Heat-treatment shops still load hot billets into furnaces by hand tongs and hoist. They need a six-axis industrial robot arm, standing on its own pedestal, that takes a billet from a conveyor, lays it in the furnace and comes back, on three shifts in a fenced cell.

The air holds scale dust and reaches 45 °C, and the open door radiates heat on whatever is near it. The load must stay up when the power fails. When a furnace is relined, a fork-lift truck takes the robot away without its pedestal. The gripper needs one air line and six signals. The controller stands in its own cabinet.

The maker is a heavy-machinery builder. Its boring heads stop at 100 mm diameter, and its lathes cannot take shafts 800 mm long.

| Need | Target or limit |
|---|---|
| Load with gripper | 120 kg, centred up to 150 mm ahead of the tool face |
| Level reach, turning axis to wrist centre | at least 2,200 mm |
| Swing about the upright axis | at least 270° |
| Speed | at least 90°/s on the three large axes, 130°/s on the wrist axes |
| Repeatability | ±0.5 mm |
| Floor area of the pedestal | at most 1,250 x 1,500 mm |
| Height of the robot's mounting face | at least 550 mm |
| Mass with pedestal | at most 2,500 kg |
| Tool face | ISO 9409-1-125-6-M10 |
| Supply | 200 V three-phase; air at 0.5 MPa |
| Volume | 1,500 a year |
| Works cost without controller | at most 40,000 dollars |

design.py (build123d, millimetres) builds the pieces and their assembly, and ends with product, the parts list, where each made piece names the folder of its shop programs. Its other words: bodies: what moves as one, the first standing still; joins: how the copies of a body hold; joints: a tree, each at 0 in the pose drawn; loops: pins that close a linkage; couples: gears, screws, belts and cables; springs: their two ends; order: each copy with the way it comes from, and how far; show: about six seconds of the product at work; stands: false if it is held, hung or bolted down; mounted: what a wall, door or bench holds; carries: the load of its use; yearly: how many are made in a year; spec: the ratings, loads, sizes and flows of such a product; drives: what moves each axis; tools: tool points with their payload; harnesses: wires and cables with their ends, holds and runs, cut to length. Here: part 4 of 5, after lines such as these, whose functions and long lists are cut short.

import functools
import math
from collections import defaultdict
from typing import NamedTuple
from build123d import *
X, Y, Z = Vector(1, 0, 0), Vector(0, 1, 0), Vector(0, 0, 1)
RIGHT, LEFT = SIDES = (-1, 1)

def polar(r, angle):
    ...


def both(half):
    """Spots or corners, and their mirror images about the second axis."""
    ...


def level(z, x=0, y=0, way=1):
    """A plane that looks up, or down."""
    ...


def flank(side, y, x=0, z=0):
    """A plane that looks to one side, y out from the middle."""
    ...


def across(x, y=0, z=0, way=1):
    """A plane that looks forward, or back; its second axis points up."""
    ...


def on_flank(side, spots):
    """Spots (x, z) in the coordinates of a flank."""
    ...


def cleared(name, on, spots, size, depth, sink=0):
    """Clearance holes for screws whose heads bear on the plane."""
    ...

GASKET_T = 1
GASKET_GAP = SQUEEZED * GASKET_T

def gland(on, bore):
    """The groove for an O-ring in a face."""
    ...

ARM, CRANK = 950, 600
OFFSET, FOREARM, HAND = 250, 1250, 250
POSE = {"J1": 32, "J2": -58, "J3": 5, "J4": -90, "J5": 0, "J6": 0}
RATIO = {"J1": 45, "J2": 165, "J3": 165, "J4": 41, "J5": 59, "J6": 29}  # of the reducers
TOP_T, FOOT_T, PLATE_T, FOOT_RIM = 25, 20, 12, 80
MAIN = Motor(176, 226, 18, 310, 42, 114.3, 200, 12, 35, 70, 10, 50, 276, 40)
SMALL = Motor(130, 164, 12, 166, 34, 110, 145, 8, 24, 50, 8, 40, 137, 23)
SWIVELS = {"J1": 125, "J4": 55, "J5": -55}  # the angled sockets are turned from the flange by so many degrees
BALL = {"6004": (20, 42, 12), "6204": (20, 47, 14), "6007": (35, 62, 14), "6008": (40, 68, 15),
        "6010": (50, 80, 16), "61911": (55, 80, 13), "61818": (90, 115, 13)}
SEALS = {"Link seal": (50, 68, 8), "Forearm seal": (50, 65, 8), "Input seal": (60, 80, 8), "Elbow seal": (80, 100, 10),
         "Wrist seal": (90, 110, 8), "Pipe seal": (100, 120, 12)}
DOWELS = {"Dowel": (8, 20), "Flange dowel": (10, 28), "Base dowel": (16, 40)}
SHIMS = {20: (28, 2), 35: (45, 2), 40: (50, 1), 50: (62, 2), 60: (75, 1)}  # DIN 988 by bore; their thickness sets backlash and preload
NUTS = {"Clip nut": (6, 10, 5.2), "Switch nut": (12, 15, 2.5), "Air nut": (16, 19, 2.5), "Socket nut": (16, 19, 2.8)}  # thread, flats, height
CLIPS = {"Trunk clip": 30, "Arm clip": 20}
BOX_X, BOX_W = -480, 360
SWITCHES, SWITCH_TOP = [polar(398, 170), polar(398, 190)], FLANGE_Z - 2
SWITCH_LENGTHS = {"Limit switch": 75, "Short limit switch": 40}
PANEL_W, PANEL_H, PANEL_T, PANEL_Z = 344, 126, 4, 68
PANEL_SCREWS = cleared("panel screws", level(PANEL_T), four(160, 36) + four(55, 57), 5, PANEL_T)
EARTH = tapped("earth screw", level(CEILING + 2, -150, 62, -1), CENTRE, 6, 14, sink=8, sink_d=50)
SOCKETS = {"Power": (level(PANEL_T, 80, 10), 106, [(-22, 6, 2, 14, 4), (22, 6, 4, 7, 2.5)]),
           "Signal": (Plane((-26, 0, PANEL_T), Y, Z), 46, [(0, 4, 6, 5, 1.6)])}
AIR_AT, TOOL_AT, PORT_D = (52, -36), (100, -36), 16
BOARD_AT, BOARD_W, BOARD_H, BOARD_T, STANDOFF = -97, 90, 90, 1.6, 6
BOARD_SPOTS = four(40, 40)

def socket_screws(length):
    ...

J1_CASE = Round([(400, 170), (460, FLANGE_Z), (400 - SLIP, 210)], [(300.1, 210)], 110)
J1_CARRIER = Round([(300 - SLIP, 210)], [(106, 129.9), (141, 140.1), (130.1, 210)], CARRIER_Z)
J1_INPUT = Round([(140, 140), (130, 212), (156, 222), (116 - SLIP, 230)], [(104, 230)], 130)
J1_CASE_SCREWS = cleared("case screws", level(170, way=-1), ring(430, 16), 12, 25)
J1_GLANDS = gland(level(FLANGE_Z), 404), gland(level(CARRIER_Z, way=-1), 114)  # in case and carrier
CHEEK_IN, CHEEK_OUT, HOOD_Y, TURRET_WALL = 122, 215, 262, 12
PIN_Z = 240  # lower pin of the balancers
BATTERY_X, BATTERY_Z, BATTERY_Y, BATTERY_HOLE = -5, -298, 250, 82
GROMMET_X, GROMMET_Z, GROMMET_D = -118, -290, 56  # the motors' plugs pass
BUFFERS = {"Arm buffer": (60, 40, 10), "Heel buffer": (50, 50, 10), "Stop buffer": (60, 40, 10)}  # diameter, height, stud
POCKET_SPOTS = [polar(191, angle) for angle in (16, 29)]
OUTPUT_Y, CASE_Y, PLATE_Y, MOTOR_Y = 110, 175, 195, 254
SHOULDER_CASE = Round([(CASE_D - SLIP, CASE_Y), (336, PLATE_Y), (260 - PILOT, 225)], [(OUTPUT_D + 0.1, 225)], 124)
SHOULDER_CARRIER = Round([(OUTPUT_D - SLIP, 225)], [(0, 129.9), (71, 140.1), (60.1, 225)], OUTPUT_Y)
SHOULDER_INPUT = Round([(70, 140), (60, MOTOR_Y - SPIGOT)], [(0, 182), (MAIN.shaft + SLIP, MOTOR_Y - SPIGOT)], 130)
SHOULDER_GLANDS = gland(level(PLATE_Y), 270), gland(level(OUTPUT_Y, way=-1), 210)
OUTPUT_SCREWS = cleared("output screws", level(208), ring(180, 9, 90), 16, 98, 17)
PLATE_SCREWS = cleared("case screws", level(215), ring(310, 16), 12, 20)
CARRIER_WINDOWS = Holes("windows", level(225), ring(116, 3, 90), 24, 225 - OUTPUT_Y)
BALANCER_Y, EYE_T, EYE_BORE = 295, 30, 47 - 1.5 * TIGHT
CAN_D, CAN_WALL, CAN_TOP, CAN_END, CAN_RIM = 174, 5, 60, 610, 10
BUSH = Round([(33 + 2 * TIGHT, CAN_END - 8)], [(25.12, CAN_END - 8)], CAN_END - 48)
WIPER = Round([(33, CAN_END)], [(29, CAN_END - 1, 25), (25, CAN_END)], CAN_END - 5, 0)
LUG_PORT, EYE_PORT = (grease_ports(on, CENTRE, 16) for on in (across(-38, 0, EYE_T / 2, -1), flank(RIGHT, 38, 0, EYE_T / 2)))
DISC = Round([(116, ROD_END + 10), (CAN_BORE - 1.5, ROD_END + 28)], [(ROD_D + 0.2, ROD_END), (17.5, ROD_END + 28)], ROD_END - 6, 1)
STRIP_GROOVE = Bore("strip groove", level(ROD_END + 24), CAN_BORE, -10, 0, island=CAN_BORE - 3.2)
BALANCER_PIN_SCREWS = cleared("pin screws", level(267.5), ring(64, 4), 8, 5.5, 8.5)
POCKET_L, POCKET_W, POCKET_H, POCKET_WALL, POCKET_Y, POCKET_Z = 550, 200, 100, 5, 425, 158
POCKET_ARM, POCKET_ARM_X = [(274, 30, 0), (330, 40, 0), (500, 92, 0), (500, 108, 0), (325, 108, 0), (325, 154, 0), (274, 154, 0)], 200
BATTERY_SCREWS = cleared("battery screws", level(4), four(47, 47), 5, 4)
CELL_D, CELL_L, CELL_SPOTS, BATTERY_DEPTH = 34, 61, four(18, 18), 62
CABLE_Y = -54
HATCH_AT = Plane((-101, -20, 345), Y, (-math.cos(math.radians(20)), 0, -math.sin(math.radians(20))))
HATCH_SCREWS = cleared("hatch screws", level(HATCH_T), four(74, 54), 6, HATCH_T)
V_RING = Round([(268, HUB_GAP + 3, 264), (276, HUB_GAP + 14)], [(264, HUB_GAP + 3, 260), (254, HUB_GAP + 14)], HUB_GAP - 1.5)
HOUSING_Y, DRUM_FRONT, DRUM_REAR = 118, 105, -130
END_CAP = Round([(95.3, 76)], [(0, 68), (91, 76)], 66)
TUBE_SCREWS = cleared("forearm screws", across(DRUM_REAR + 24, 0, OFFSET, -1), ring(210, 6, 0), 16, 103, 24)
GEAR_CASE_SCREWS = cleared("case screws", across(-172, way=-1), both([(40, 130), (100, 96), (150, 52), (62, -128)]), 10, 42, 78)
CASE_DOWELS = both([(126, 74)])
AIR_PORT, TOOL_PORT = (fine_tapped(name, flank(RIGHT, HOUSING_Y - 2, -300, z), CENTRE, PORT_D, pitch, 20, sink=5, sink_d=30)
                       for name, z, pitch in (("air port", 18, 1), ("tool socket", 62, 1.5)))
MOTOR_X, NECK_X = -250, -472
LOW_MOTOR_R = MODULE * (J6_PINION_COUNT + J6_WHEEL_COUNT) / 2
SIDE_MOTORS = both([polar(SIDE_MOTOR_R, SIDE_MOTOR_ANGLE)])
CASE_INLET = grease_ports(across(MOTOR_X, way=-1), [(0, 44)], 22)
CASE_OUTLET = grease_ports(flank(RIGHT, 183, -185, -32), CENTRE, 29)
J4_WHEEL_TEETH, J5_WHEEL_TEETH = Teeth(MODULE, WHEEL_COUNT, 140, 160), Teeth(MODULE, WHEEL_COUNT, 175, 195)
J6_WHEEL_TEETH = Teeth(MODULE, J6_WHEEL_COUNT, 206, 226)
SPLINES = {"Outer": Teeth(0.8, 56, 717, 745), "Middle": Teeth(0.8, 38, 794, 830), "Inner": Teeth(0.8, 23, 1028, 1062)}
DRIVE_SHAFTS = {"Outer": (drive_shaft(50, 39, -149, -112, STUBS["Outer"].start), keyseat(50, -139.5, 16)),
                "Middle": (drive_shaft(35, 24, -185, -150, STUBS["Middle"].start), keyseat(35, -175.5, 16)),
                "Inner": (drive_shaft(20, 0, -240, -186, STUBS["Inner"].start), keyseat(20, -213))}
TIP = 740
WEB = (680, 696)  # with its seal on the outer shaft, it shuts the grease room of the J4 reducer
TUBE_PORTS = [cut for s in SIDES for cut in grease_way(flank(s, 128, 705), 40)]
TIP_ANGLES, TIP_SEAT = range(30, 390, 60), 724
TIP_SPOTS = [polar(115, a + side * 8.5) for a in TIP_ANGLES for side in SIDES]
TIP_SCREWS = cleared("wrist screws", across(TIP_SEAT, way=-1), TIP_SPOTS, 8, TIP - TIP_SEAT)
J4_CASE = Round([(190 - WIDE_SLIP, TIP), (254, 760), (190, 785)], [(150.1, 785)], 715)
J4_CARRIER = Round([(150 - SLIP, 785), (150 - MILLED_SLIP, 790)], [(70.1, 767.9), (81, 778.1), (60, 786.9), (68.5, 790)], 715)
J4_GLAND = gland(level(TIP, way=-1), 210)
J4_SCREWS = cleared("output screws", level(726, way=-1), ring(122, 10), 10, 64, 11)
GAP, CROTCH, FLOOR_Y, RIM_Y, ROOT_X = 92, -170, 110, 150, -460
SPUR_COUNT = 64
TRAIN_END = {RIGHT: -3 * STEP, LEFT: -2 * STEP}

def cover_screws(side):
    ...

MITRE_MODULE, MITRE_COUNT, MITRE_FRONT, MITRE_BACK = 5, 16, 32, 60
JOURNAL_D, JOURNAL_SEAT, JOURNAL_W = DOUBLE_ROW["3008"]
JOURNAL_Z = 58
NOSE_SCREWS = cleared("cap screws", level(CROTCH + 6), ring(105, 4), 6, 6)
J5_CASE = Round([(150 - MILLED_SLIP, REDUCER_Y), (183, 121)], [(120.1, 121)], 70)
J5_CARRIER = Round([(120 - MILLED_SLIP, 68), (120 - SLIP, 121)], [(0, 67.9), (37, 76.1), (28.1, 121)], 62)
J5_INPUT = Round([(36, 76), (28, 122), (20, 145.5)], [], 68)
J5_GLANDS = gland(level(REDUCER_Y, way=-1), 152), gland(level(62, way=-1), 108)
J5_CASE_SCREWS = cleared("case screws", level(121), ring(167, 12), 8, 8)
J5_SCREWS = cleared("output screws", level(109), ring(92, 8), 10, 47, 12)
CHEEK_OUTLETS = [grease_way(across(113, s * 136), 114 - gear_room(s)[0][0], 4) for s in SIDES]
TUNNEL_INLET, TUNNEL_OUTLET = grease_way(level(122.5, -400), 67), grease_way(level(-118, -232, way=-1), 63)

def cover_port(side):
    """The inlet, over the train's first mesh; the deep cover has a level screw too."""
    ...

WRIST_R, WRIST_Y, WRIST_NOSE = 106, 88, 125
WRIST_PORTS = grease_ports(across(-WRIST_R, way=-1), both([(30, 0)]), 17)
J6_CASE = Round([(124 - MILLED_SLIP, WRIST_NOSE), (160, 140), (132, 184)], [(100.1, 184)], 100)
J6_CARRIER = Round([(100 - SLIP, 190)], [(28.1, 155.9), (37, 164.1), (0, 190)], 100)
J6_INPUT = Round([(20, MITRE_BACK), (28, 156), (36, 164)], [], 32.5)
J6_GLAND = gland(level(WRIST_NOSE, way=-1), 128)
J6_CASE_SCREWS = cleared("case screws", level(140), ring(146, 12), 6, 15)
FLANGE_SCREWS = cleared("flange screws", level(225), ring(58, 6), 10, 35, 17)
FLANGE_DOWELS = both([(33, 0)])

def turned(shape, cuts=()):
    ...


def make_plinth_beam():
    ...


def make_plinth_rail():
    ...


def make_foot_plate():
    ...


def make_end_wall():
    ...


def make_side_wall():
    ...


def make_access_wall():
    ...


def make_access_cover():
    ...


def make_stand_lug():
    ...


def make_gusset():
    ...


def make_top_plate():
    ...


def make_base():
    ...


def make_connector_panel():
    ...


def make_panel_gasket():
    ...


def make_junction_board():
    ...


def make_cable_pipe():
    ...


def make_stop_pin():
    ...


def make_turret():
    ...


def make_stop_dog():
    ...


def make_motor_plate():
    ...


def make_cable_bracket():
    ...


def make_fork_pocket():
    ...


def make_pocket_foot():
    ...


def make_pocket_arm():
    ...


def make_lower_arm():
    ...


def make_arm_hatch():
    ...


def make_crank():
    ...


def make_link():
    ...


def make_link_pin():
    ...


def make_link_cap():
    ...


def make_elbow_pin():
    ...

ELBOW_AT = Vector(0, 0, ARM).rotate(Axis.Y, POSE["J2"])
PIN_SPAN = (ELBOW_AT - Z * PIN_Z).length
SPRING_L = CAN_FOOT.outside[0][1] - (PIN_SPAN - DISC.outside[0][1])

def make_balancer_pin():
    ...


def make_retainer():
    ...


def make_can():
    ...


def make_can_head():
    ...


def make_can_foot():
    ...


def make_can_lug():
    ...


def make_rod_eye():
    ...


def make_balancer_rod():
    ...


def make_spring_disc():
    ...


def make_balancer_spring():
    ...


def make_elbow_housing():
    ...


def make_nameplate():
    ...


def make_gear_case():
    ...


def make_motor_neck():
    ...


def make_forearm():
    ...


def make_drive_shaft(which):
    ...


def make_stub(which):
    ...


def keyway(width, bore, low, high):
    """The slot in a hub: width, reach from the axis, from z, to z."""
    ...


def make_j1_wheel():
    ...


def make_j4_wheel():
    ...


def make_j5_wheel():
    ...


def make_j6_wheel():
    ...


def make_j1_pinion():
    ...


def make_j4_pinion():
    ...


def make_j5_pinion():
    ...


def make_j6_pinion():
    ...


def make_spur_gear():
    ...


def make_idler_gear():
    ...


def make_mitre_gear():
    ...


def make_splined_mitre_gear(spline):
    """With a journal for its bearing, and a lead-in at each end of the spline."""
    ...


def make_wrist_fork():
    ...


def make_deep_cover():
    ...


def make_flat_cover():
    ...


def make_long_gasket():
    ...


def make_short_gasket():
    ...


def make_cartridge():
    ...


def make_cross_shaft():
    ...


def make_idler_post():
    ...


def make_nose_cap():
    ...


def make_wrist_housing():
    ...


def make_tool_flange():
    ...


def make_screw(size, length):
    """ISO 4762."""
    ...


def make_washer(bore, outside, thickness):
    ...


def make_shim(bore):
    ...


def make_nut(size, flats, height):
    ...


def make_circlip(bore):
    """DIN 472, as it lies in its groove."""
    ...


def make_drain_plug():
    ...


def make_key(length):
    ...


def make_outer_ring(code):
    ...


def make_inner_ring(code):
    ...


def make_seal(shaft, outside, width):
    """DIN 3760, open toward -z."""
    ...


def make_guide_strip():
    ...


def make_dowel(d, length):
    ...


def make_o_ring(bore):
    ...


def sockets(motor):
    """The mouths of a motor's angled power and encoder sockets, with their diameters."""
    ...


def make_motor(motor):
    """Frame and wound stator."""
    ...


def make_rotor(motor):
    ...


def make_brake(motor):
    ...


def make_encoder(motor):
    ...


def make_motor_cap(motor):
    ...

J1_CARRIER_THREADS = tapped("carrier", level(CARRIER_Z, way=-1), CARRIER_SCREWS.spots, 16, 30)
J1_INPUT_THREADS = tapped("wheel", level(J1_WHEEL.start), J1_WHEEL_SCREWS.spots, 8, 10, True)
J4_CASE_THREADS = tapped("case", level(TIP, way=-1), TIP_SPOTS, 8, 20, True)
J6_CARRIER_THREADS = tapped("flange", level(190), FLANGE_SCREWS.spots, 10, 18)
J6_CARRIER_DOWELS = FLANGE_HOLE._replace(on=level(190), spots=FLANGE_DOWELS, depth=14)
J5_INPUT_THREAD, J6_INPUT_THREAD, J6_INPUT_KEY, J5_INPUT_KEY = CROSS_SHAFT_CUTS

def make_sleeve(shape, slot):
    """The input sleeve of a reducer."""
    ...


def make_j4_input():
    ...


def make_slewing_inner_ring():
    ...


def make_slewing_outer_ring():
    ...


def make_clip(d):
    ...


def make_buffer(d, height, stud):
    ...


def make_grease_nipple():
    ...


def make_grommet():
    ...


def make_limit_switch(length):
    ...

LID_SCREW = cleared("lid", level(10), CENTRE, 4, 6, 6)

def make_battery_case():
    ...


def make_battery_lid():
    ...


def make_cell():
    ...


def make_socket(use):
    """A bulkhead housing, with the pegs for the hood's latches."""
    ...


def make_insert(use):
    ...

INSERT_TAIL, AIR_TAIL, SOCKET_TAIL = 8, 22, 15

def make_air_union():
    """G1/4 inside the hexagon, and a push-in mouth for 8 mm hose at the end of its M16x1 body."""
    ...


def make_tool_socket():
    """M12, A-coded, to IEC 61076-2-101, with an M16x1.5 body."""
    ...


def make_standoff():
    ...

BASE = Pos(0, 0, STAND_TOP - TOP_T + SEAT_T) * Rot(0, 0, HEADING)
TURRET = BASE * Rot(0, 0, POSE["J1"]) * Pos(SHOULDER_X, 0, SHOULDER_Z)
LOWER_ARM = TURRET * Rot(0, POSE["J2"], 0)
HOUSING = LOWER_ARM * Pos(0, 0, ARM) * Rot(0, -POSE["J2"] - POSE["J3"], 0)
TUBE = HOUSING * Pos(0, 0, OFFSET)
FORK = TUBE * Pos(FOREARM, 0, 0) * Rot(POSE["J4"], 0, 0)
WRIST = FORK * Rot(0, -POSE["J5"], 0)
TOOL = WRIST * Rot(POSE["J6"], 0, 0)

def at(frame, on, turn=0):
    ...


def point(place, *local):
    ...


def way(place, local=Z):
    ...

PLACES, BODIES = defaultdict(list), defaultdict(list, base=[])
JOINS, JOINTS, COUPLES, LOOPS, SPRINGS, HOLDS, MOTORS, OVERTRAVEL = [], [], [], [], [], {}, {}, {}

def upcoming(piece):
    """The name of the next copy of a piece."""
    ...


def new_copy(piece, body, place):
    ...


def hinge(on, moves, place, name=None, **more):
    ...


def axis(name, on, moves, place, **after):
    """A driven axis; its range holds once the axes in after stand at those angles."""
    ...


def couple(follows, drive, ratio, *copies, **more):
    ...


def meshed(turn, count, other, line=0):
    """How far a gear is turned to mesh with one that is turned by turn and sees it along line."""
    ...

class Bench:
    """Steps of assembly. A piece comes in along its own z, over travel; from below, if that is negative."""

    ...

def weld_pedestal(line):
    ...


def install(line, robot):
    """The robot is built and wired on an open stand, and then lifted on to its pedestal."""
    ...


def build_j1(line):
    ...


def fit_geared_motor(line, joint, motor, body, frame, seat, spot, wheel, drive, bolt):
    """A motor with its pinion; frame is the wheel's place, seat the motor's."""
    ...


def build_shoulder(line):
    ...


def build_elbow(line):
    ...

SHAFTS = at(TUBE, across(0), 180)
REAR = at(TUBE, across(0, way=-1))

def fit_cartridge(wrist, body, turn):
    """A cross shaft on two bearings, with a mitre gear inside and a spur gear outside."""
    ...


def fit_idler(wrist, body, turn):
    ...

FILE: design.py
def build_wrist(line):
    wrist = Bench("wrist")
    fork = wrist.put("Wrist fork", "fork", FORK)
    nose, rolled = at(FORK, across(0)), at(FORK, across(-FOREARM))
    rear_apex, front_apex = (at(SHAFTS, level(FOREARM + TRAIN_END[side], way=side)) for side in SIDES)
    shim_z = JOURNAL_Z - SHIMS[JOURNAL_D][1]
    wrist.bearing("3008", rear_apex * Pos(0, 0, JOURNAL_Z), 60, "fork", fork, "middle shaft", upcoming("Hollow mitre gear"))
    wrist.shim(JOURNAL_D, "middle shaft", rear_apex, shim_z, -300)
    drivers = [wrist.put("Hollow mitre gear", "middle shaft", rear_apex, -300)]
    # The nose cap is blind, so its bearing is pressed on to the gear first; the cap is then warmed, and takes both without force on the balls
    cap, spindle = Bench("nose cap"), Bench("nose gear")
    lid = cap.put("Nose cap", "fork", nose)
    drivers.append(spindle.put("Splined mitre gear", "inner shaft", front_apex))
    spindle.shim(JOURNAL_D, "inner shaft", front_apex, shim_z, 60)
    spindle.bearing("3008", front_apex * Pos(0, 0, JOURNAL_Z), 60, "fork", lid, "inner shaft", drivers[1])
    cap.mount(spindle, front_apex, -60)
    for turning, side in (("middle shaft", RIGHT), ("inner shaft", LEFT)):
        hinge("fork", turning, at(SHAFTS, level(FOREARM + TRAIN_END[side] + side * (JOURNAL_Z + JOURNAL_W / 2))))
    wrist.o_ring("fork", nose, gland(level(CROTCH), 90))
    wrist.mount(cap, nose, 80)
    wrist.screws("fork", nose, NOSE_SCREWS, 16)
    _, carrier, sleeve = wrist.unit(at(TUBE, across(0)), -100, ("J4 reducer case", "forearm"), ("J4 reducer carrier", "fork", rolled),
                                    ("J4 reducer input", "outer shaft", SHAFTS))
    wrist.screws("fork", rolled, J4_SCREWS, 80)
    wrist.o_ring("forearm", at(TUBE, across(0)), J4_GLAND)
    couple("outer shaft", "J4", -RATIO["J4"], sleeve, carrier, unit=True)

    inner = Bench("wrist housing")
    housing = inner.put("Wrist housing", "wrist", WRIST)
    inner.put("Wrist seal", "wrist", at(WRIST, flank(LEFT, WRIST_Y - 22)), 40, press=housing)
    inner.bearing("61818", at(WRIST, flank(LEFT, WRIST_Y - 13)), 30, "wrist", housing, "fork")
    inner.ports("wrist", WRIST, WRIST_PORTS)
    wrist.mount(inner, WRIST, 260, X)
    first = 180 / MITRE_COUNT
    second = meshed(first, SPUR_COUNT, SPUR_COUNT)

    bevel, spur = fit_cartridge(wrist, "J5 cross shaft", first)
    right, shaft = at(FORK, flank(RIGHT, 0)), at(FORK, flank(RIGHT, 0), second)
    drive = Bench("J5 drive")
    _, carrier, stub = drive.unit(right, 120, ("J5 reducer case", "fork"), ("J5 reducer carrier", "wrist", at(WRIST, flank(RIGHT, 0))),
                                  ("J5 reducer input", "J5 input", shaft))
    for holder, groove in zip(("fork", "wrist"), J5_GLANDS):
        drive.o_ring(holder, right, groove)
    wrist.mount(drive, right, 120)
    wrist.screws("fork", right, J5_CASE_SCREWS, 20)
    wrist.screws("wrist", at(WRIST, flank(RIGHT, 0)), J5_SCREWS, 60)
    wrist.key("J5 input", shaft, J5_INPUT_KEY)
    last = wrist.put("Spur gear", "J5 input", shaft, 50)
    wrist.end_screw("J5 input", shaft * Pos(0, 0, 146))
    hinge("fork", "J5 input", shaft * Pos(0, 0, 95))
    front, rear = fit_idler(wrist, "J5 front idler", first), fit_idler(wrist, "J5 rear idler", second)
    couple("J5 input", "J5", RATIO["J5"], stub, carrier, unit=True)
    couple("J5 front idler", "J5 input", -1, front, last)
    couple("J5 rear idler", "J5 front idler", -1, rear, front)
    couple("J5 cross shaft", "J5 rear idler", -1, spur, rear)
    couple("middle shaft", "J5 cross shaft", 1, drivers[0], bevel)

    bevel, spur = fit_cartridge(wrist, "J6 cross shaft", first)
    axle_bevel, axle_spur = fit_cartridge(wrist, "J6 axle", first)
    idler = fit_idler(wrist, "J6 idler", second)
    ahead, tool = at(WRIST, across(0)), at(TOOL, across(0))
    drive = Bench("J6 drive")
    _, carrier, stub = drive.unit(ahead, 100, ("J6 reducer case", "wrist"), ("J6 reducer carrier", "flange", tool), ("J6 reducer input", "J6 input"))
    for spot in FLANGE_DOWELS:
        drive.put("Flange dowel", "flange", at(tool, J6_CARRIER_DOWELS.on) * Pos(*spot, -J6_CARRIER_DOWELS.depth), 30, press=carrier)
    drive.o_ring("wrist", ahead, J6_GLAND)
    drive.key("J6 input", ahead, J6_INPUT_KEY)
    last = drive.put("Mitre gear", "J6 input", ahead, -50)
    drive.end_screw("J6 input", at(ahead, level(MITRE_FRONT, way=-1)))
    wrist.mount(drive, ahead, 140)
    wrist.screws("wrist", ahead, J6_CASE_SCREWS, 25)
    wrist.put("Tool flange", "flange", tool, 40)
    wrist.screws("flange", tool, FLANGE_SCREWS, 50)
    hinge("wrist", "J6 input", ahead * Pos(0, 0, 130))
    couple("J6 input", "J6", RATIO["J6"], stub, carrier, unit=True)
    couple("J6 axle", "J6 input", -1, axle_bevel, last)
    couple("J6 idler", "J6 axle", -1, idler, axle_spur)
    couple("J6 cross shaft", "J6 idler", -1, spur, idler)
    couple("inner shaft", "J6 cross shaft", -1, drivers[1], bevel)

    for s, seal, cover in ((RIGHT, "Long gasket", "Deep cover"), (LEFT, "Short gasket", "Flat cover")):
        wrist.put(seal, "fork", at(FORK, flank(RIGHT, -s * (RIM_Y + GASKET_GAP / 2) - GASKET_T / 2)), -s * 30)
        wrist.put(cover, "fork", FORK, s * 40, Y)
        wrist.screws("fork", FORK, cover_screws(s), 20)
        wrist.ports("fork", FORK, cover_port(s))
    wrist.ports("fork", FORK, TUNNEL_INLET[1])
    for _, outlet in (TUNNEL_OUTLET, *CHEEK_OUTLETS):
        wrist.ports("fork", FORK, outlet, ["Sealing screw"])
    line.put("Forearm seal", "forearm", at(TUBE, across(WEB[1], way=-1)), -400, press="Forearm-1")
    line.mount(wrist, TUBE, 380, X)
    for k, angle in enumerate(TIP_ANGLES):
        line.several("Screw M8x30", "forearm", at(TUBE, TIP_SCREWS.on), TIP_SPOTS[2 * k:2 * k + 2], [(0, 0, 32), polar(60, angle)])
    axis("J4", "forearm", "fork", at(TUBE, across(TIP)))
    axis("J5", "fork", "wrist", at(FORK, flank(RIGHT, 0)))
    axis("J6", "wrist", "flange", at(WRIST, across(150)))
    hinge("forearm", "outer shaft", SHAFTS * Pos(0, 0, DRUM_REAR + 8))


def build_forearm(line):
    line.put("Forearm", "forearm", TUBE, 60, X)
    for port, piece in zip(TUBE_PORTS[1::2], ("Grease nipple", "Sealing screw")):
        line.ports("forearm", TUBE, port, [piece])
    line.several("Bonded seal", "forearm", at(HOUSING, TUBE_SCREWS.on), TUBE_SCREWS.spots, 40)
    line.screws("forearm", HOUSING, TUBE_SCREWS, 240, 1.5)
    for which, code, z, wheel, around in (("Outer", "6010", 114, "J4 wheel", "forearm"), ("Middle", "6007", 152, "J5 wheel", "outer shaft"),
                                          ("Inner", "6004", 188, "J6 wheel", "middle shaft")):
        (shape, seat), body = DRIVE_SHAFTS[which], f"{which.lower()} shaft"
        bench = Bench(body)
        shaft = bench.put(f"{which} shaft", body, SHAFTS)
        bench.put(f"{which} stub", body, SHAFTS, 20, weld=shaft)
        bench.shim(BALL[code][0], body, REAR, -shape.outside[1][1], 70)
        bench.bearing(code, REAR * Pos(0, 0, z), 70, around, None, body, shaft)
        bench.key(body, SHAFTS, seat)
        bench.put(wheel, body, REAR, 70, press=shaft)
        if which == "Inner":
            bench.shim(20, body, REAR, J6_WHEEL_TEETH.high, 30)
            bench.bearing("6004", REAR * Pos(0, 0, J6_WHEEL_TEETH.high + SHIMS[20][1]), 30, "forearm", None, body, shaft)
        line.mount(bench, REAR, 1300)
    for spot in CASE_DOWELS:
        line.put("Dowel", "forearm", REAR * Pos(*spot, -DRUM_REAR - 10), 30, press="Elbow housing-1")
    line.put("Gear case", "forearm", TUBE, -130, X)
    line.screws("forearm", TUBE, GEAR_CASE_SCREWS, 60)
    line.ports("forearm", TUBE, CASE_INLET)
    line.ports("forearm", TUBE, CASE_OUTLET, ["Sealing screw"])
    for joint, spot, x, wheel, drive, bolt in (("J4", SIDE_MOTORS[0], MOTOR_X, J4_WHEEL_TEETH, "outer shaft", 60),
                                               ("J5", SIDE_MOTORS[1], MOTOR_X, J5_WHEEL_TEETH, "middle shaft", 25),
                                               ("J6", (0, -LOW_MOTOR_R), NECK_X, J6_WHEEL_TEETH, "inner shaft", 80)):
        seat = REAR * Pos(*spot, -x) * Rot(0, 0, -90)
        fit_geared_motor(line, joint, SMALL, "forearm", REAR, seat, spot, wheel, drive, bolt)
        COUPLES[-1]["ratio"] *= -1  # the motors point back, the shafts forward


def build_balancer(line, s, name):
    can_body, rod_body = f"{name} can", f"{name} rod"
    top, foot = ELBOW_AT + Y * s * BALANCER_Y, Vector(0, s * BALANCER_Y, PIN_Z)
    can, stem = (at(TURRET, Plane(a, Y.cross(b - a), b - a)) for a, b in ((top, foot), (foot, top)))
    eye, seat = Plane((0, -EYE_T / 2, 0), Z, Y), flank(s, -EYE_T / 2)
    pin, stub = at(TURRET, flank(s, 0, 0, PIN_Z)), at(LOWER_ARM, flank(s, 0, 0, ARM))
    line.put("Balancer pin", "turret", pin, 60)
    line.screws("turret", pin, BALANCER_PIN_SCREWS, 20)

    plunger = Bench(rod_body)
    block = plunger.put("Rod eye", rod_body, at(stem, eye))
    plunger.put("Balancer rod", rod_body, stem, 40, weld=block)
    head = Bench(f"{name} can head")
    lid = head.put("Can head", can_body, can)
    lug = head.put("Can lug", can_body, at(can, eye), -30, X, weld=lid)
    bench = Bench(f"{name} balancer")
    shell = bench.put("Can", can_body, can)
    end = bench.put("Can foot", can_body, can, 60, weld=shell)
    bench.put("Guide bush", can_body, can, -560, press=end)
    bench.put("Rod wiper", can_body, can, 20, press=end)
    bench.mount(plunger, can, 400)
    start = PIN_SPAN - DISC.outside[0][1]
    spring = bench.put("Balancer spring", can_body, can * Pos(0, 0, start), -560)
    piston = Bench(f"{name} disc")
    piston.put("Spring disc", rod_body, stem)
    piston.steps.append({"put": [new_copy("Guide strip", rod_body, at(stem, STRIP_GROOVE.on.offset(STRIP_GROOVE.floor / 2)))], "in_place": "wound"})
    bench.mount(piston, stem, 260)
    bench.screw(rod_body, stem * Pos(0, 0, DISC.outside[1][1]), 16, 55, 200)
    bench.mount(head, can, -40)
    JOINS.append([lid, shell, "weld"])  # closed in a press, over the drawn-down spring
    for body, frame, holder, inner, port in ((can_body, can, lug, "lower arm", LUG_PORT), (rod_body, stem, block, "turret", EYE_PORT)):
        bench.bearing("NNF5005", at(frame, seat), 40, body, holder, inner)
        bench.ports(body, at(frame, eye), port)
    # A slotted spacer between can and eye holds the rod out while the balancer goes on or off, with the arm upright;
    line.mount(bench, pin, 120)
    for body, place in (("turret", pin), ("lower arm", stub)):
        line.put("Retainer", body, place * Pos(0, 0, BALANCER_Y + EYE_T / 2), 20)
        line.screw(body, place * Pos(0, 0, BALANCER_Y + EYE_T / 2 + 5), 10, 20)
    hinge("lower arm", can_body, at(can, flank(LEFT, 0)))
    JOINTS.append({"name": rod_body, "type": "slide", "on": can_body, "moves": rod_body, "at": point(can, 0, 0, CAN_END - 30), "axis": way(can)})
    LOOPS.append({"between": [rod_body, "turret"], "at": point(stem), "axis": way(stem, Y)})
    SPRINGS.append({"copy": spring, "from": [rod_body, point(can, 0, 0, start)], "to": [can_body, point(can, 0, 0, start + SPRING_L)]})


def fit_fork_pocket(line, s, name):
    bench = Bench(f"{name} fork pocket")
    box = bench.put("Fork pocket", "turret", at(TURRET, across(0, s * POCKET_Y, POCKET_Z)))
    for end in (1, -1):
        arm = bench.put("Pocket arm", "turret", at(TURRET, across(end * (POCKET_ARM_X + PLATE_T / 2) - s * PLATE_T / 2, way=s)), -80, Y, weld=box)
        bench.put("Pocket foot", "turret", at(TURRET, Plane((0, s * (HOOD_Y + PLATE_T / 2) + end * PLATE_T / 2, 0), X * end, -Y * end)), 30 * s * end, weld=arm)
    line.mount(bench, TURRET, s * 400, Y)
    line.screws("turret", TURRET, cleared("pocket", flank(s, HOOD_Y + PLATE_T), on_flank(s, both(POCKET_SPOTS)), 12, PLATE_T), 30)


PANEL = at(BASE, across(BOX_X - GASKET_GAP, 0, PANEL_Z, -1))
BOARD = at(PANEL, level(-STANDOFF, BOARD_AT, way=-1))
BATTERY = at(TURRET, flank(LEFT, BATTERY_Y, BATTERY_X, BATTERY_Z))


def fit_electrics(line):
    line.put("Battery case", "turret", BATTERY, 80)
    line.screws("turret", BATTERY, BATTERY_SCREWS, 12)
    line.several("D cell", "turret", BATTERY * Pos(0, 0, 4 - CELL_L), CELL_SPOTS, 80)
    line.put("Battery lid", "turret", BATTERY, 20)
    line.screws("turret", BATTERY, LID_SCREW, 16)
    bench = Bench("panel")
    bench.put("Connector panel", "base", PANEL)
    bench.put("Panel gasket", "base", PANEL * Pos(0, 0, -(GASKET_GAP + GASKET_T) / 2), -30)
    for use, (on, length, _) in SOCKETS.items():
        bench.unit(at(PANEL, on), 30, (f"{use} socket", "base"), (f"{use} insert", "base"))
        bench.screws("base", at(PANEL, on), socket_screws(length), 8)
    for piece, nut, spot, outlet in (("Air union", "Air nut", AIR_AT, AIR_PORT), ("Tool socket", "Socket nut", TOOL_AT, TOOL_PORT)):
        bench.put(piece, "base", PANEL * Pos(*spot, PANEL_T), 40)
        bench.put(nut, "base", at(PANEL, level(0, *spot, -1)), 30)
        line.put(piece, "forearm", at(HOUSING, outlet.on), 40)
    bench.several("Standoff", "base", BOARD * Pos(0, 0, -STANDOFF), BOARD_SPOTS, 10)
    bench.put("Junction board", "base", BOARD, 30)
    bench.screws("base", BOARD, cleared("board", level(BOARD_T), BOARD_SPOTS, 3, BOARD_T), 6)
    line.put("Earth screw", "base", at(BASE, EARTH.on.offset(1)), 20)
    line.mount(bench, PANEL, 60)
    line.screws("base", PANEL, PANEL_SCREWS, 12)
    hatch = at(LOWER_ARM, HATCH_AT)
    line.put("Arm hatch", "lower arm", hatch, 20)
    line.screws("lower arm", hatch, HATCH_SCREWS, 12)


LINE, ROBOT = Bench(), Bench("robot")
weld_pedestal(LINE)
build_j1(ROBOT)
build_shoulder(ROBOT)
build_elbow(ROBOT)
build_forearm(ROBOT)
build_wrist(ROBOT)
for hand, word in zip(SIDES, ("right", "left")):
    build_balancer(ROBOT, hand, word)
    fit_fork_pocket(ROBOT, hand, word)
fit_electrics(ROBOT)
install(LINE, ROBOT)


# ---------------------------------------------------------------- wiring

# The controller stands in a cabinet of its own; its cables end at the panel in the base.
# Rail                          Source                              Way
# 200 V, 3 phases, 23 A each    servo amplifiers of J1 to J3        power socket, 6 mm2 wires, M40 plug on the motor
# 200 V, 3 phases, 10 A each    servo amplifiers of J4 to J6        power socket, 1.5 mm2 wires, M23 plug on the motor
# 24 V, 1.2 A or 0.6 A a brake  brake outputs, one for each axis    two 0.5 mm2 wires to that motor's plug
# Earth                         the cabinet's earth bar             power socket, a wire to each motor and one to the base
# 5 V, 0.12 A an encoder        servo card, fused 2 A on the board  signal socket, junction board, three screened pairs, M17 plug
# 6 V, 0.1 mA an encoder        four D cells in the turret, fused   diode on the board, two cores of the encoder's cable
# 24 V, 0.1 A                   stop board                          signal socket, both overtravel switches of J1 in series
# 24 V, 0.01 A each             stop board                          signal socket, the switches of J2, J3 and the corner, each to an input
# 24 V, 1 A, six signals        the controller's fused tool port    M12 socket, 8 x 0.25 cable, M12 socket on the elbow
# Air, 0.5 MPa                  the cell's filter and regulator     union, 8 mm hose, union on the elbow
# The stop buttons and the overtravel chain open the servo contactors, and the brakes fall in.
# Pins 1 to 12 of the power socket are for 40 A and take the 6 mm2 wires; 13 to 36 are for 16 A; 37 is its earth.
# Each encoder's screen is earthed to the panel through the board's posts, and goes on to the controller.
# A loop of the trunk inside the base lets the panel come out by a hand's breadth, to reach its plugs.
# The trunk lies loose in its sleeve and is clamped with J1 at zero; 660 mm of it stand on the axis and take the twist.
PHASES = {"U": "brown", "V": "black", "W": "grey"}
TOOL_CORES = {"TOOL_24V": "white", "TOOL_0V": "brown", "IN1": "green", "IN2": "yellow", "IN3": "grey", "OUT1": "pink", "OUT2": "blue", "OUT3": "red"}
ENCODER_NETS = ["+5V", "GND", "{}_DP", "{}_DN", "BACKUP", "GND", "SCREEN"]
ENCODER_COLOURS = ["red", "black", "green", "yellow", "brown", "white", "screen"]
TRIP_NETS = {use: f"{use.upper()}_TRIP" for use in OVERTRAVEL}
TRIP_HEADERS = dict(zip(OVERTRAVEL, ("J11", "J12", "J13")))
SIGNAL_NETS = ["OT_OUT", "VIN", "VIN", *(f"{joint}_DP" for joint in POSE), "SENSE", "TRIP_24V", TRIP_NETS["J2"],
               "SCREEN", "GND", "GND", *(f"{joint}_DN" for joint in POSE), "OT_BACK", TRIP_NETS["J3"], TRIP_NETS["corner"]]
KEYED = "by the length and the sleeve mark of each lead"
TOOL_PLUG = (-350, 0, 30)


def breakout(frame, spot, along):
    return {"at": point(frame, *spot), "along": way(frame, Vector(along).normalized())}


def led(frame, *spots):
    return [point(frame, *spot) for spot in spots]


def header(reference):
    return {"board": "Junction board-1", "ref": reference, "keyed": KEYED}


def tail(piece, by, place, length):
    return {"on": piece, "by": by, "at": point(place, 0, 0, -length), "out": way(place, -Z)}


def insert(use):
    return {**tail(f"{use} socket-1", "heavy-duty", at(PANEL, SOCKETS[use][0]), INSERT_TAIL), "drawn": f"{use} insert-1"}


HEAVY_PINS, LIGHT_PINS = iter(range(1, 13)), iter(range(13, 37))
EARTH_LUG = at(BASE, EARTH.on)
ENDS = {"power": insert("Power"),
        "earth": {"on": "Earth screw-1", "by": "ring M6", "at": point(EARTH_LUG), "out": way(BASE, -X), "row": way(EARTH_LUG)},
        "battery": tail("Battery case-1", "lead", BATTERY, BATTERY_DEPTH), "backup": header("J7"),
        "air in": tail("Air union-1", "fitting", PANEL * Pos(*AIR_AT, PANEL_T), AIR_TAIL),
        "air out": tail("Air union-2", "fitting", at(HOUSING, AIR_PORT.on), AIR_TAIL),
        "tool in": tail("Tool socket-1", "lead", PANEL * Pos(*TOOL_AT, PANEL_T), SOCKET_TAIL),
        "tool out": {"by": "Micro-Fit 2x4", "at": point(HOUSING, *TOOL_PLUG), "out": way(HOUSING, X), "body": "forearm", "mates": "Tool lead.plug"}}
WIRES = [["PE", "power.37", "earth.1", "6 mm2 PTFE flex green-yellow"]]
CABLES = [{"kind": "2x0.25 robot cable", "d": 4.2, "from": "backup", "to": "battery", "cores": [["CELLS", "1", "1", "red", 0.001], ["GND", "2", "2", "black", 0.001]]},
          {"kind": "PU hose 8x5", "d": 8, "from": "air in", "to": "air out"},
          {"kind": "8x0.25 robot cable", "d": 6.3, "from": "tool in", "to": "tool out",
           "cores": [[net, str(pin), str(pin), colour, 1 if pin < 3 else 0.2] for pin, (net, colour) in enumerate(TOOL_CORES.items(), 1)]}]
for joint, (motor, place, names) in MOTORS.items():
    for use, (mouth, d) in zip(("motor", "encoder"), sockets(motor)):
        ENDS[f"{joint} {use}"] = {"on": names[0], "by": f"M{d}", "at": point(at(place, mouth)), "out": way(at(place, mouth)), "keyed": KEYED}
    ENDS[f"{joint} signal"] = header(joint)
    size, rated, brake = (6, 23, 1.2) if motor.side == MAIN.side else (1.5, 10, 0.6)
    leads = [*[(f"{joint}_{phase}", size, colour, rated) for phase, colour in PHASES.items()], ("PE", size, "green-yellow", 0),
             (f"{joint}_BRAKE+", 0.5, "red", brake), (f"{joint}_BRAKE-", 0.5, "blue", brake)]
    WIRES += [[net, f"power.{next(HEAVY_PINS if mm2 == 6 else LIGHT_PINS)}", f"{joint} motor.{pin}", f"{mm2} mm2 PTFE flex {colour}", amps]
              for pin, (net, mm2, colour, amps) in enumerate(leads, 1)]
    CABLES.append({"kind": "3x2x0.25 screened twisted-pair robot cable", "d": 6.1, "from": f"{joint} signal", "to": f"{joint} encoder",
                   "cores": [[net.format(joint), str(pin), str(pin), colour, 0.12 if pin < 3 else 0.01]
                             for pin, (net, colour) in enumerate(zip(ENCODER_NETS, ENCODER_COLOURS), 1)]})
for use, (switch, place) in OVERTRAVEL.items():
    ENDS |= {f"{use} switch": tail(switch, "lead", place, SWITCH_LENGTHS["Short limit switch"]), f"{use} trip": header(TRIP_HEADERS[use])}
    CABLES.append({"kind": "2x0.14 robot cable", "d": 3.3, "from": f"{use} trip", "to": f"{use} switch",
                   "cores": [["TRIP_24V", "1", "1", "brown", 0.01], [TRIP_NETS[use], "3", "2", "blue", 0.01]]})

HOLDS |= {"board": breakout(BASE, (-345, 92, 56), X), "box": breakout(BASE, (-235, -20, 44), (1, -1, 0)), "column": breakout(TURRET, (-231, -18, -205), Z),
          "right": breakout(TURRET, (GROMMET_X, -232, GROMMET_Z), -Y), "left": breakout(TURRET, (GROMMET_X, 232, GROMMET_Z), Y),
          "wrist": breakout(HOUSING, (-215, 0, 40), -X)}
ARCH = led(TURRET, (-195, -18, -160), (-140, -18, -215))  # the turret's branches turn down over the bracket
LEADS = {"J1": ("column", 255, 260), "J2": ("right", 295, 335), "J3": ("left", 315, 325),
         "J4": ("wrist", 380, 410), "J5": ("wrist", 420, 370), "J6": ("wrist", 320, 330)}  # from where, to motor, to encoder
MOTOR_WAYS = {"J1": led(TURRET, (-195, -30, -160), (-150, -60, -205))}
ENCODER_WAYS = {"J1": led(TURRET, (-245, -60, -150), (-232, -120, -200))}
RUNS = [
    *[[f"{joint} signal", 125, "board"] for joint in MOTORS], ["backup", 145, "board"], ["board", 175, "box"],
    {"via": ["power", 265, "box"], "cover": "ties"}, ["air in", 240, "box"], ["tool in", 260, "box"], ["box", 260, *led(BASE, (-170, -10, 30), (-250, 70, 40)), "earth"],
    {"via": ["box", 455, *led(BASE, (-165, -170, 44), (-85, -262, 50)), "base", 885, *led(BASE, (0, -60, 44), (0, 8, 130), (0, 0, 290)), "turret", 35, "column"], "cover": "braid"},
    ["column", 460, *ARCH, *led(TURRET, (-40, 40, -295)), "battery"],
    *[{"via": ["column", length, *ARCH, *led(TURRET, *dip, (GROMMET_X, s * 170, GROMMET_Z)), word], "cover": "sleeve"}
      for s, word, length, dip in ((RIGHT, "right", 432, [(-108, -63, -290)]), (LEFT, "left", 480, [(-100, 15, -298), (-100, 100, -305)]))],
    *[[f"{use} trip", 135, "board"] for use in OVERTRAVEL],
    ["column", 320, *ARCH, *led(TURRET, (-90, 5, -270)), "J2 switch"],
    ["column", 490, *ARCH, *led(TURRET, (-70, 15, -290), (-55, 130, -290), (-60, 190, -250)), "J3 switch"],
    ["arm foot", 250, "corner switch"],
    {"via": ["column", 125, "shoulder"], "cover": "braid"},
    {"via": ["shoulder", 622, *led(TURRET, (-60, CABLE_Y, 20)), *led(LOWER_ARM, (70, CABLE_Y, 200)), "arm foot"], "cover": "braid"},
    {"via": ["arm foot", 355, "arm head"], "cover": "braid"},
    {"via": ["arm head", 492, *led(LOWER_ARM, (30, 0, 860)), "elbow"], "cover": "braid"},
    ["elbow", 25, "wrist"], ["wrist", 140, "air out"], ["wrist", 145, "tool out"],
    *[{"via": [start, length, *MOTOR_WAYS.get(joint, []), f"{joint} motor"], "cover": "sleeve"} for joint, (start, length, _) in LEADS.items()],
    *[[start, length, *ENCODER_WAYS.get(joint, []), f"{joint} encoder"] for joint, (start, _, length) in LEADS.items()]]
HARNESSES = [{"name": "Arm", "after": "@panel", "ends": ENDS, "holds": HOLDS, "runs": RUNS, "wires": WIRES, "cables": CABLES}]
HARNESSES += [
    {"name": "Signal loom", "after": "Junction board-1", "ends": {"socket": insert("Signal"), "board": header("J10")},
     "runs": [{"via": ["socket", 105, "board"], "cover": "twisted"}],
     "wires": [[net, f"socket.{pin}", f"board.{pin}", "AWG24 flex white", 0.4 if net in ("VIN", "GND") else 0.1] for pin, net in enumerate(SIGNAL_NETS, 1)]},
    {"name": "Tool lead", "after": "Tool socket-2",
     "ends": {"socket": tail("Tool socket-2", "lead", at(HOUSING, TOOL_PORT.on), SOCKET_TAIL),
              "plug": {**ENDS["tool out"], "out": way(HOUSING, -X), "mates": "Arm.tool out", "fitted_in_place": True}},
     "runs": [["socket", 145, "plug"]],
     "wires": [[net, f"socket.{pin}", f"plug.{pin}", f"0.25 mm2 flex {colour}", 1 if pin < 3 else 0.2] for pin, (net, colour) in enumerate(TOOL_CORES.items(), 1)]}]
for k, (spot, nets) in enumerate(zip(SWITCHES, (("OT_OUT", "OT_LINK"), ("OT_LINK", "OT_BACK"))), 1):
    HARNESSES.append({
        "name": f"Overtravel {k}", "after": "@panel",
        "ends": {"switch": {"on": f"Limit switch-{k}", "by": "lead", "at": point(BASE, *spot, SWITCH_TOP - SWITCH_LENGTHS["Limit switch"]), "out": way(BASE, -Z)}, "board": header(f"J{7 + k}")},
        "runs": [["switch", 300, *led(BASE, (spot[0] + 40, spot[1], 45), (-330, 50 + spot[1] / 2, 60)), "board"]],
        "cables": [{"kind": "2x0.25 robot cable", "d": 4.2, "from": "board", "to": "switch", "cores": [[nets[0], "1", "1", "brown", 0.1], [nets[1], "3", "2", "blue", 0.1]]}]})


def copies(piece, shape):
    return [place * shape for place in PLACES[piece]]


if __name__ == "__main__":
    assembly = Compound(children=[
        *copies("Plinth beam", make_plinth_beam()),  # Plinth beam
        *copies("Plinth rail", make_plinth_rail()),  # Plinth rail
        *copies("Foot plate", make_foot_plate()),  # Foot plate
        *copies("End wall", make_end_wall()),  # End wall
        *copies("Gusset", make_gusset()),  # Gusset
        *copies("Side wall", make_side_wall()),  # Side wall
        *copies("Access wall", make_access_wall()),  # Access wall
        *copies("Access cover", make_access_cover()),  # Access cover
        *copies("Stand lug", make_stand_lug()),  # Stand lug
        *copies("Top plate", make_top_plate()),  # Top plate
        *copies("J1 reducer case", turned(J1_CASE, [J1_GLANDS[0], J1_CASE_SCREWS])),  # J1 reducer case
        *copies("J1 reducer carrier", turned(J1_CARRIER, [J1_GLANDS[1], J1_CARRIER_THREADS])),  # J1 reducer carrier
        *copies("J1 reducer input", turned(J1_INPUT, [J1_INPUT_THREADS])),  # J1 reducer input
        *copies("O-ring 404", make_o_ring(404)),  # O-ring 404
        *copies("O-ring 114", make_o_ring(114)),  # O-ring 114
        *copies("J1 wheel", make_j1_wheel()),  # J1 wheel
        *copies("Turret", make_turret()),  # Turret
        *copies("Pipe seal", make_seal(*SEALS["Pipe seal"])),  # Pipe seal
        *copies("Grease nipple", make_grease_nipple()),  # Grease nipple
        *copies("Sealing screw", make_screw(6, 6)),  # Sealing screw
        *copies("Base", make_base()),  # Base
        *copies("Cable pipe", make_cable_pipe()),  # Cable pipe
        *copies("Trunk clip", make_clip(CLIPS["Trunk clip"])),  # Trunk clip
        *copies("Slewing inner ring", make_slewing_inner_ring()),  # Slewing inner ring
        *copies("Slewing outer ring", make_slewing_outer_ring()),  # Slewing outer ring
        *copies("Flange washer", make_washer(13, 24, 2.5)),  # Flange washer
        *copies("Base washer", make_washer(21, 37, 3)),  # Base washer
        *copies("Stop pin", make_stop_pin()),  # Stop pin
        *copies("Stop buffer", make_buffer(*BUFFERS["Stop buffer"])),  # Stop buffer
        *copies("Heel buffer", make_buffer(*BUFFERS["Heel buffer"])),  # Heel buffer
        *copies("Limit switch", make_limit_switch(SWITCH_LENGTHS["Limit switch"])),  # Limit switch
        *copies("Short limit switch", make_limit_switch(SWITCH_LENGTHS["Short limit switch"])),  # Short limit switch
        *copies("Stop dog", make_stop_dog()),  # Stop dog
        *copies("Drain plug", make_drain_plug()),  # Drain plug
        *copies("Switch nut", make_nut(*NUTS["Switch nut"])),  # Switch nut
        *copies("Arm buffer", make_buffer(*BUFFERS["Arm buffer"])),  # Arm buffer
        *copies("Grommet", make_grommet()),  # Grommet
        *copies("J1 motor", make_motor(MAIN._replace(swivel=SWIVELS["J1"]))),  # J1 motor
        *copies("Main rotor", make_rotor(MAIN)),  # Main rotor
        *copies("Main brake", make_brake(MAIN)),  # Main brake
        *copies("Main encoder", make_encoder(MAIN)),  # Main encoder
        *copies("Main motor cap", make_motor_cap(MAIN)),  # Main motor cap
        *copies("J1 pinion", make_j1_pinion()),  # J1 pinion
        *copies("Cable bracket", make_cable_bracket()),  # Cable bracket
        *copies("Arm clip", make_clip(CLIPS["Arm clip"])),  # Arm clip
        *copies("Clip nut", make_nut(*NUTS["Clip nut"])),  # Clip nut
        *copies("Lower arm", make_lower_arm()),  # Lower arm
        *copies("Crank", make_crank()),  # Crank
        *copies("V-ring", turned(V_RING)),  # V-ring
        *copies("Shoulder reducer case", turned(SHOULDER_CASE, [SHOULDER_GLANDS[0], PLATE_SCREWS._replace(on=level(PLATE_Y))])),  # Shoulder reducer case

        *copies("Shoulder reducer carrier", turned(SHOULDER_CARRIER, [SHOULDER_GLANDS[1], OUTPUT_SCREWS, CARRIER_WINDOWS])),  # Shoulder reducer carrier
        *copies("Shoulder reducer input", make_sleeve(SHOULDER_INPUT, keyway(MAIN.key, MAIN.shaft, MOTOR_Y - MAIN.reach, MOTOR_Y))),  # Shoulder reducer input
        *copies("O-ring 270", make_o_ring(270)),  # O-ring 270
        *copies("O-ring 210", make_o_ring(210)),  # O-ring 210
        *copies("Motor plate", make_motor_plate()),  # Motor plate
        *copies("Input seal", make_seal(*SEALS["Input seal"])),  # Input seal
        *copies("Main motor", make_motor(MAIN)),  # Main motor
        *copies("Link", make_link()),  # Link
        *copies("Link seal", make_seal(*SEALS["Link seal"])),  # Link seal
        *copies("Elbow housing", make_elbow_housing()),  # Elbow housing
        *copies("Nameplate", make_nameplate()),  # Nameplate
        *copies("Elbow seal", make_seal(*SEALS["Elbow seal"])),  # Elbow seal
        *copies("Forearm seal", make_seal(*SEALS["Forearm seal"])),  # Forearm seal
        *copies("Wrist seal", make_seal(*SEALS["Wrist seal"])),  # Wrist seal
        *copies("Elbow pin", make_elbow_pin()),  # Elbow pin
        *copies("Shim 60", make_shim(60)),  # Shim 60
        *copies("Link pin", make_link_pin()),  # Link pin
        *copies("Shim 40", make_shim(40)),  # Shim 40
        *copies("Link cap", make_link_cap()),  # Link cap
        *copies("Wrist fork", make_wrist_fork()),  # Wrist fork
        *copies("Middle shaft", make_drive_shaft("Middle")),  # Middle shaft
        *copies("Middle stub", make_stub("Middle")),  # Middle stub
        *copies("J4 reducer case", turned(J4_CASE, [J4_GLAND, J4_CASE_THREADS])),  # J4 reducer case
        *copies("J4 reducer carrier", turned(J4_CARRIER, [J4_SCREWS])),  # J4 reducer carrier
        *copies("J4 reducer input", make_j4_input()),  # J4 reducer input
        *copies("Shim 35", make_shim(35)),  # Shim 35
        *copies("Key", make_key(16)),  # Key
        *copies("Long key", make_key(20)),  # Long key
        *copies("Hollow mitre gear", make_splined_mitre_gear(SPLINES["Middle"])),  # Hollow mitre gear
        *copies("Splined mitre gear", make_splined_mitre_gear(SPLINES["Inner"])),  # Splined mitre gear
        *copies("Inner shaft", make_drive_shaft("Inner")),  # Inner shaft
        *copies("Inner stub", make_stub("Inner")),  # Inner stub
        *copies("Mitre gear", make_mitre_gear()),  # Mitre gear
        *copies("Shim 20", make_shim(20)),  # Shim 20
        *copies("Nose cap", make_nose_cap()),  # Nose cap
        *copies("O-ring 90", make_o_ring(90)),  # O-ring 90
        *copies("Outer shaft", make_drive_shaft("Outer")),  # Outer shaft
        *copies("Outer stub", make_stub("Outer")),  # Outer stub
        *copies("Wrist housing", make_wrist_housing()),  # Wrist housing
        *copies("Cartridge", make_cartridge()),  # Cartridge
        *copies("Cross shaft", make_cross_shaft()),  # Cross shaft
        *copies("Large washer", make_washer(8.4, 24, 2)),  # Large washer
        *copies("Spur gear", make_spur_gear()),  # Spur gear
        *copies("J5 reducer case", turned(J5_CASE, [J5_GLANDS[0], J5_CASE_SCREWS])),  # J5 reducer case
        *copies("J5 reducer carrier", turned(J5_CARRIER, [J5_GLANDS[1], J5_SCREWS])),  # J5 reducer carrier
        *copies("J5 reducer input", turned(J5_INPUT, [J5_INPUT_THREAD, J5_INPUT_KEY])),  # J5 reducer input
        *copies("O-ring 152", make_o_ring(152)),  # O-ring 152
        *copies("O-ring 108", make_o_ring(108)),  # O-ring 108
        *copies("Idler post", make_idler_post()),  # Idler post
        *copies("Idler gear", make_idler_gear()),  # Idler gear
        *copies("Circlip", make_circlip(47)),  # Circlip
        *copies("Link circlip", make_circlip(68)),  # Link circlip
        *copies("Elbow circlip", make_circlip(95)),  # Elbow circlip
        *copies("End cap", turned(END_CAP)),  # End cap
        *copies("J6 reducer case", turned(J6_CASE, [J6_GLAND, J6_CASE_SCREWS])),  # J6 reducer case
        *copies("J6 reducer carrier", turned(J6_CARRIER, [J6_CARRIER_THREADS, J6_CARRIER_DOWELS])),  # J6 reducer carrier
        *copies("J6 reducer input", turned(J6_INPUT, [J6_INPUT_THREAD, J6_INPUT_KEY])),  # J6 reducer input
        *copies("O-ring 128", make_o_ring(128)),  # O-ring 128
        *copies("Tool flange", make_tool_flange()),  # Tool flange
        *copies("Long gasket", make_long_gasket()),  # Long gasket
        *copies("Deep cover", make_deep_cover()),  # Deep cover
        *copies("Short gasket", make_short_gasket()),  # Short gasket
        *copies("Flat cover", make_flat_cover()),  # Flat cover
        *copies("Forearm", make_forearm()),  # Forearm
        *copies("Bonded seal", make_washer(16.7, 24, 1.5)),  # Bonded seal
        *copies("Shim 50", make_shim(50)),  # Shim 50
        *copies("J4 wheel", make_j4_wheel()),  # J4 wheel
        *copies("J5 wheel", make_j5_wheel()),  # J5 wheel
        *copies("J6 wheel", make_j6_wheel()),  # J6 wheel
        *copies("Dowel", make_dowel(*DOWELS["Dowel"])),  # Dowel
        *copies("Flange dowel", make_dowel(*DOWELS["Flange dowel"])),  # Flange dowel
        *copies("Base dowel", make_dowel(*DOWELS["Base dowel"])),  # Base dowel
        *copies("Gear case", make_gear_case()),  # Gear case
        *copies("J4 motor", make_motor(SMALL._replace(swivel=SWIVELS["J4"]))),  # J4 motor
        *copies("Wrist rotor", make_rotor(SMALL)),  # Wrist rotor
        *copies("Wrist brake", make_brake(SMALL)),  # Wrist brake
        *copies("Wrist encoder", make_encoder(SMALL)),  # Wrist encoder
        *copies("Wrist motor cap", make_motor_cap(SMALL)),  # Wrist motor cap
        *copies("O-ring 110", make_o_ring(110)),  # O-ring 110
        *copies("J4 pinion", make_j4_pinion()),  # J4 pinion
        *copies("J5 motor", make_motor(SMALL._replace(swivel=SWIVELS["J5"]))),  # J5 motor
        *copies("Black motor cap", make_motor_cap(SMALL)),  # Black motor cap
        *copies("J5 pinion", make_j5_pinion()),  # J5 pinion
        *copies("Wrist motor", make_motor(SMALL)),  # Wrist motor
        *copies("Motor neck", make_motor_neck()),  # Motor neck
        *copies("O-ring 84", make_o_ring(84)),  # O-ring 84
        *copies("J6 pinion", make_j6_pinion()),  # J6 pinion
        *copies("Balancer pin", make_balancer_pin()),  # Balancer pin
        *copies("Rod eye", make_rod_eye()),  # Rod eye
        *copies("Balancer rod", make_balancer_rod()),  # Balancer rod
        *copies("Can head", make_can_head()),  # Can head
        *copies("Can lug", make_can_lug()),  # Can lug
        *copies("Can", make_can()),  # Can
        *copies("Can foot", make_can_foot()),  # Can foot
        *copies("Guide bush", turned(BUSH)),  # Guide bush
        *copies("Rod wiper", turned(WIPER)),  # Rod wiper
        *copies("Guide strip", make_guide_strip()),  # Guide strip
        *copies("Balancer spring", make_balancer_spring()),  # Balancer spring
        *copies("Spring disc", make_spring_disc()),  # Spring disc
        *copies("Retainer", make_retainer()),  # Retainer
        *copies("Fork pocket", make_fork_pocket()),  # Fork pocket
        *copies("Pocket arm", make_pocket_arm()),  # Pocket arm
        *copies("Pocket foot", make_pocket_foot()),  # Pocket foot
        *copies("Battery case", make_battery_case()),  # Battery case
        *copies("D cell", make_cell()),  # D cell
        *copies("Battery lid", make_battery_lid()),  # Battery lid
        *copies("Connector panel", make_connector_panel()),  # Connector panel
        *copies("Panel gasket", make_panel_gasket()),  # Panel gasket
        *copies("Power socket", make_socket("Power")),  # Power socket
        *copies("Power insert", make_insert("Power")),  # Power insert
        *copies("Signal socket", make_socket("Signal")),  # Signal socket
        *copies("Signal insert", make_insert("Signal")),  # Signal insert
        *copies("Air union", make_air_union()),  # Air union
        *copies("Air nut", make_nut(*NUTS["Air nut"])),  # Air nut
        *copies("Tool socket", make_tool_socket()),  # Tool socket
        *copies("Socket nut", make_nut(*NUTS["Socket nut"])),  # Socket nut
        *copies("Standoff", make_standoff()),  # Standoff
        *copies("Junction board", make_junction_board()),  # Junction board
        *copies("Earth screw", make_screw(6, 12)),  # Earth screw
        *copies("Arm hatch", make_arm_hatch()),  # Arm hatch
        *copies("Bearing 61911 outer ring", make_outer_ring("61911")),  # Bearing 61911 outer ring
        *copies("Bearing 61911 inner ring", make_inner_ring("61911")),  # Bearing 61911 inner ring
        *copies("Bearing 32008 outer ring", make_outer_ring("32008")),  # Bearing 32008 outer ring
        *copies("Bearing 32008 inner ring", make_inner_ring("32008")),  # Bearing 32008 inner ring
        *copies("Bearing 32012 outer ring", make_outer_ring("32012")),  # Bearing 32012 outer ring
        *copies("Bearing 32012 inner ring", make_inner_ring("32012")),  # Bearing 32012 inner ring
        *copies("Bearing 6007 outer ring", make_outer_ring("6007")),  # Bearing 6007 outer ring
        *copies("Bearing 6007 inner ring", make_inner_ring("6007")),  # Bearing 6007 inner ring
        *copies("Bearing 6004 outer ring", make_outer_ring("6004")),  # Bearing 6004 outer ring
        *copies("Bearing 6004 inner ring", make_inner_ring("6004")),  # Bearing 6004 inner ring
        *copies("Bearing 61818 outer ring", make_outer_ring("61818")),  # Bearing 61818 outer ring
        *copies("Bearing 61818 inner ring", make_inner_ring("61818")),  # Bearing 61818 inner ring
        *copies("Bearing 6204 outer ring", make_outer_ring("6204")),  # Bearing 6204 outer ring
        *copies("Bearing 6204 inner ring", make_inner_ring("6204")),  # Bearing 6204 inner ring
        *copies("Bearing 6010 outer ring", make_outer_ring("6010")),  # Bearing 6010 outer ring
        *copies("Bearing 6010 inner ring", make_inner_ring("6010")),  # Bearing 6010 inner ring
        *copies("Bearing 6008 outer ring", make_outer_ring("6008")),  # Bearing 6008 outer ring
        *copies("Bearing 6008 inner ring", make_inner_ring("6008")),  # Bearing 6008 inner ring
        *copies("Bearing NNF5005 outer ring", make_outer_ring("NNF5005")),  # Bearing NNF5005 outer ring
        *copies("Bearing NNF5005 inner ring", make_inner_ring("NNF5005")),  # Bearing NNF5005 inner ring
        *copies("Bearing 3008 outer ring", make_outer_ring("3008")),  # Bearing 3008 outer ring
        *copies("Bearing 3008 inner ring", make_inner_ring("3008")),  # Bearing 3008 inner ring
        *copies("Bearing NA4832 outer ring", make_outer_ring("NA4832")),  # Bearing NA4832 outer ring
        *copies("Bearing NA4832 inner ring", make_inner_ring("NA4832")),  # Bearing NA4832 inner ring
        *copies("Screw M3x6", make_screw(3, 6)),  # Screw M3x6
        *copies("Screw M4x8", make_screw(4, 8)),  # Screw M4x8
        *copies("Screw M4x12", make_screw(4, 12)),  # Screw M4x12
        *copies("Screw M4x16", make_screw(4, 16)),  # Screw M4x16
        *copies("Screw M5x12", make_screw(5, 12)),  # Screw M5x12
        *copies("Screw M6x12", make_screw(6, 12)),  # Screw M6x12
        *copies("Screw M6x16", make_screw(6, 16)),  # Screw M6x16
        *copies("Screw M6x20", make_screw(6, 20)),  # Screw M6x20
        *copies("Screw M6x25", make_screw(6, 25)),  # Screw M6x25
        *copies("Screw M8x16", make_screw(8, 16)),  # Screw M8x16
        *copies("Screw M8x20", make_screw(8, 20)),  # Screw M8x20
        *copies("Screw M8x25", make_screw(8, 25)),  # Screw M8x25
        *copies("Screw M8x30", make_screw(8, 30)),  # Screw M8x30
        *copies("Screw M8x40", make_screw(8, 40)),  # Screw M8x40
        *copies("Screw M8x60", make_screw(8, 60)),  # Screw M8x60
        *copies("Screw M8x80", make_screw(8, 80)),  # Screw M8x80
        *copies("Screw M8x110", make_screw(8, 110)),  # Screw M8x110
        *copies("Screw M10x20", make_screw(10, 20)),  # Screw M10x20
        *copies("Screw M10x50", make_screw(10, 50)),  # Screw M10x50
        *copies("Screw M10x60", make_screw(10, 60)),  # Screw M10x60
        *copies("Screw M10x80", make_screw(10, 80)),  # Screw M10x80
        *copies("Screw M12x30", make_screw(12, 30)),  # Screw M12x30
        *copies("Screw M12x35", make_screw(12, 35)),  # Screw M12x35
        *copies("Screw M12x45", make_screw(12, 45)),  # Screw M12x45
        *copies("Screw M12x50", make_screw(12, 50)),  # Screw M12x50
        *copies("Screw M12x60", make_screw(12, 60)),  # Screw M12x60
        *copies("Screw M12x80", make_screw(12, 80)),  # Screw M12x80
        *copies("Screw M16x45", make_screw(16, 45)),  # Screw M16x45
        *copies("Screw M16x55", make_screw(16, 55)),  # Screw M16x55
        *copies("Screw M16x120", make_screw(16, 120)),  # Screw M16x120
        *copies("Screw M16x240", make_screw(16, 240)),  # Screw M16x240
        *copies("Screw M20x60", make_screw(20, 60)),  # Screw M20x60
    ])

# ---------------------------------------------------------------- product

YELLOW, GREY, GREEN, BLACK = "#e6c014 paint", "#3a3f45 paint", "#7fa9a3 paint", "black paint"
IRON, STEEL, GEAR_STEEL = "ductile iron", "mild steel S235", "case-hardening steel 16MnCr5"
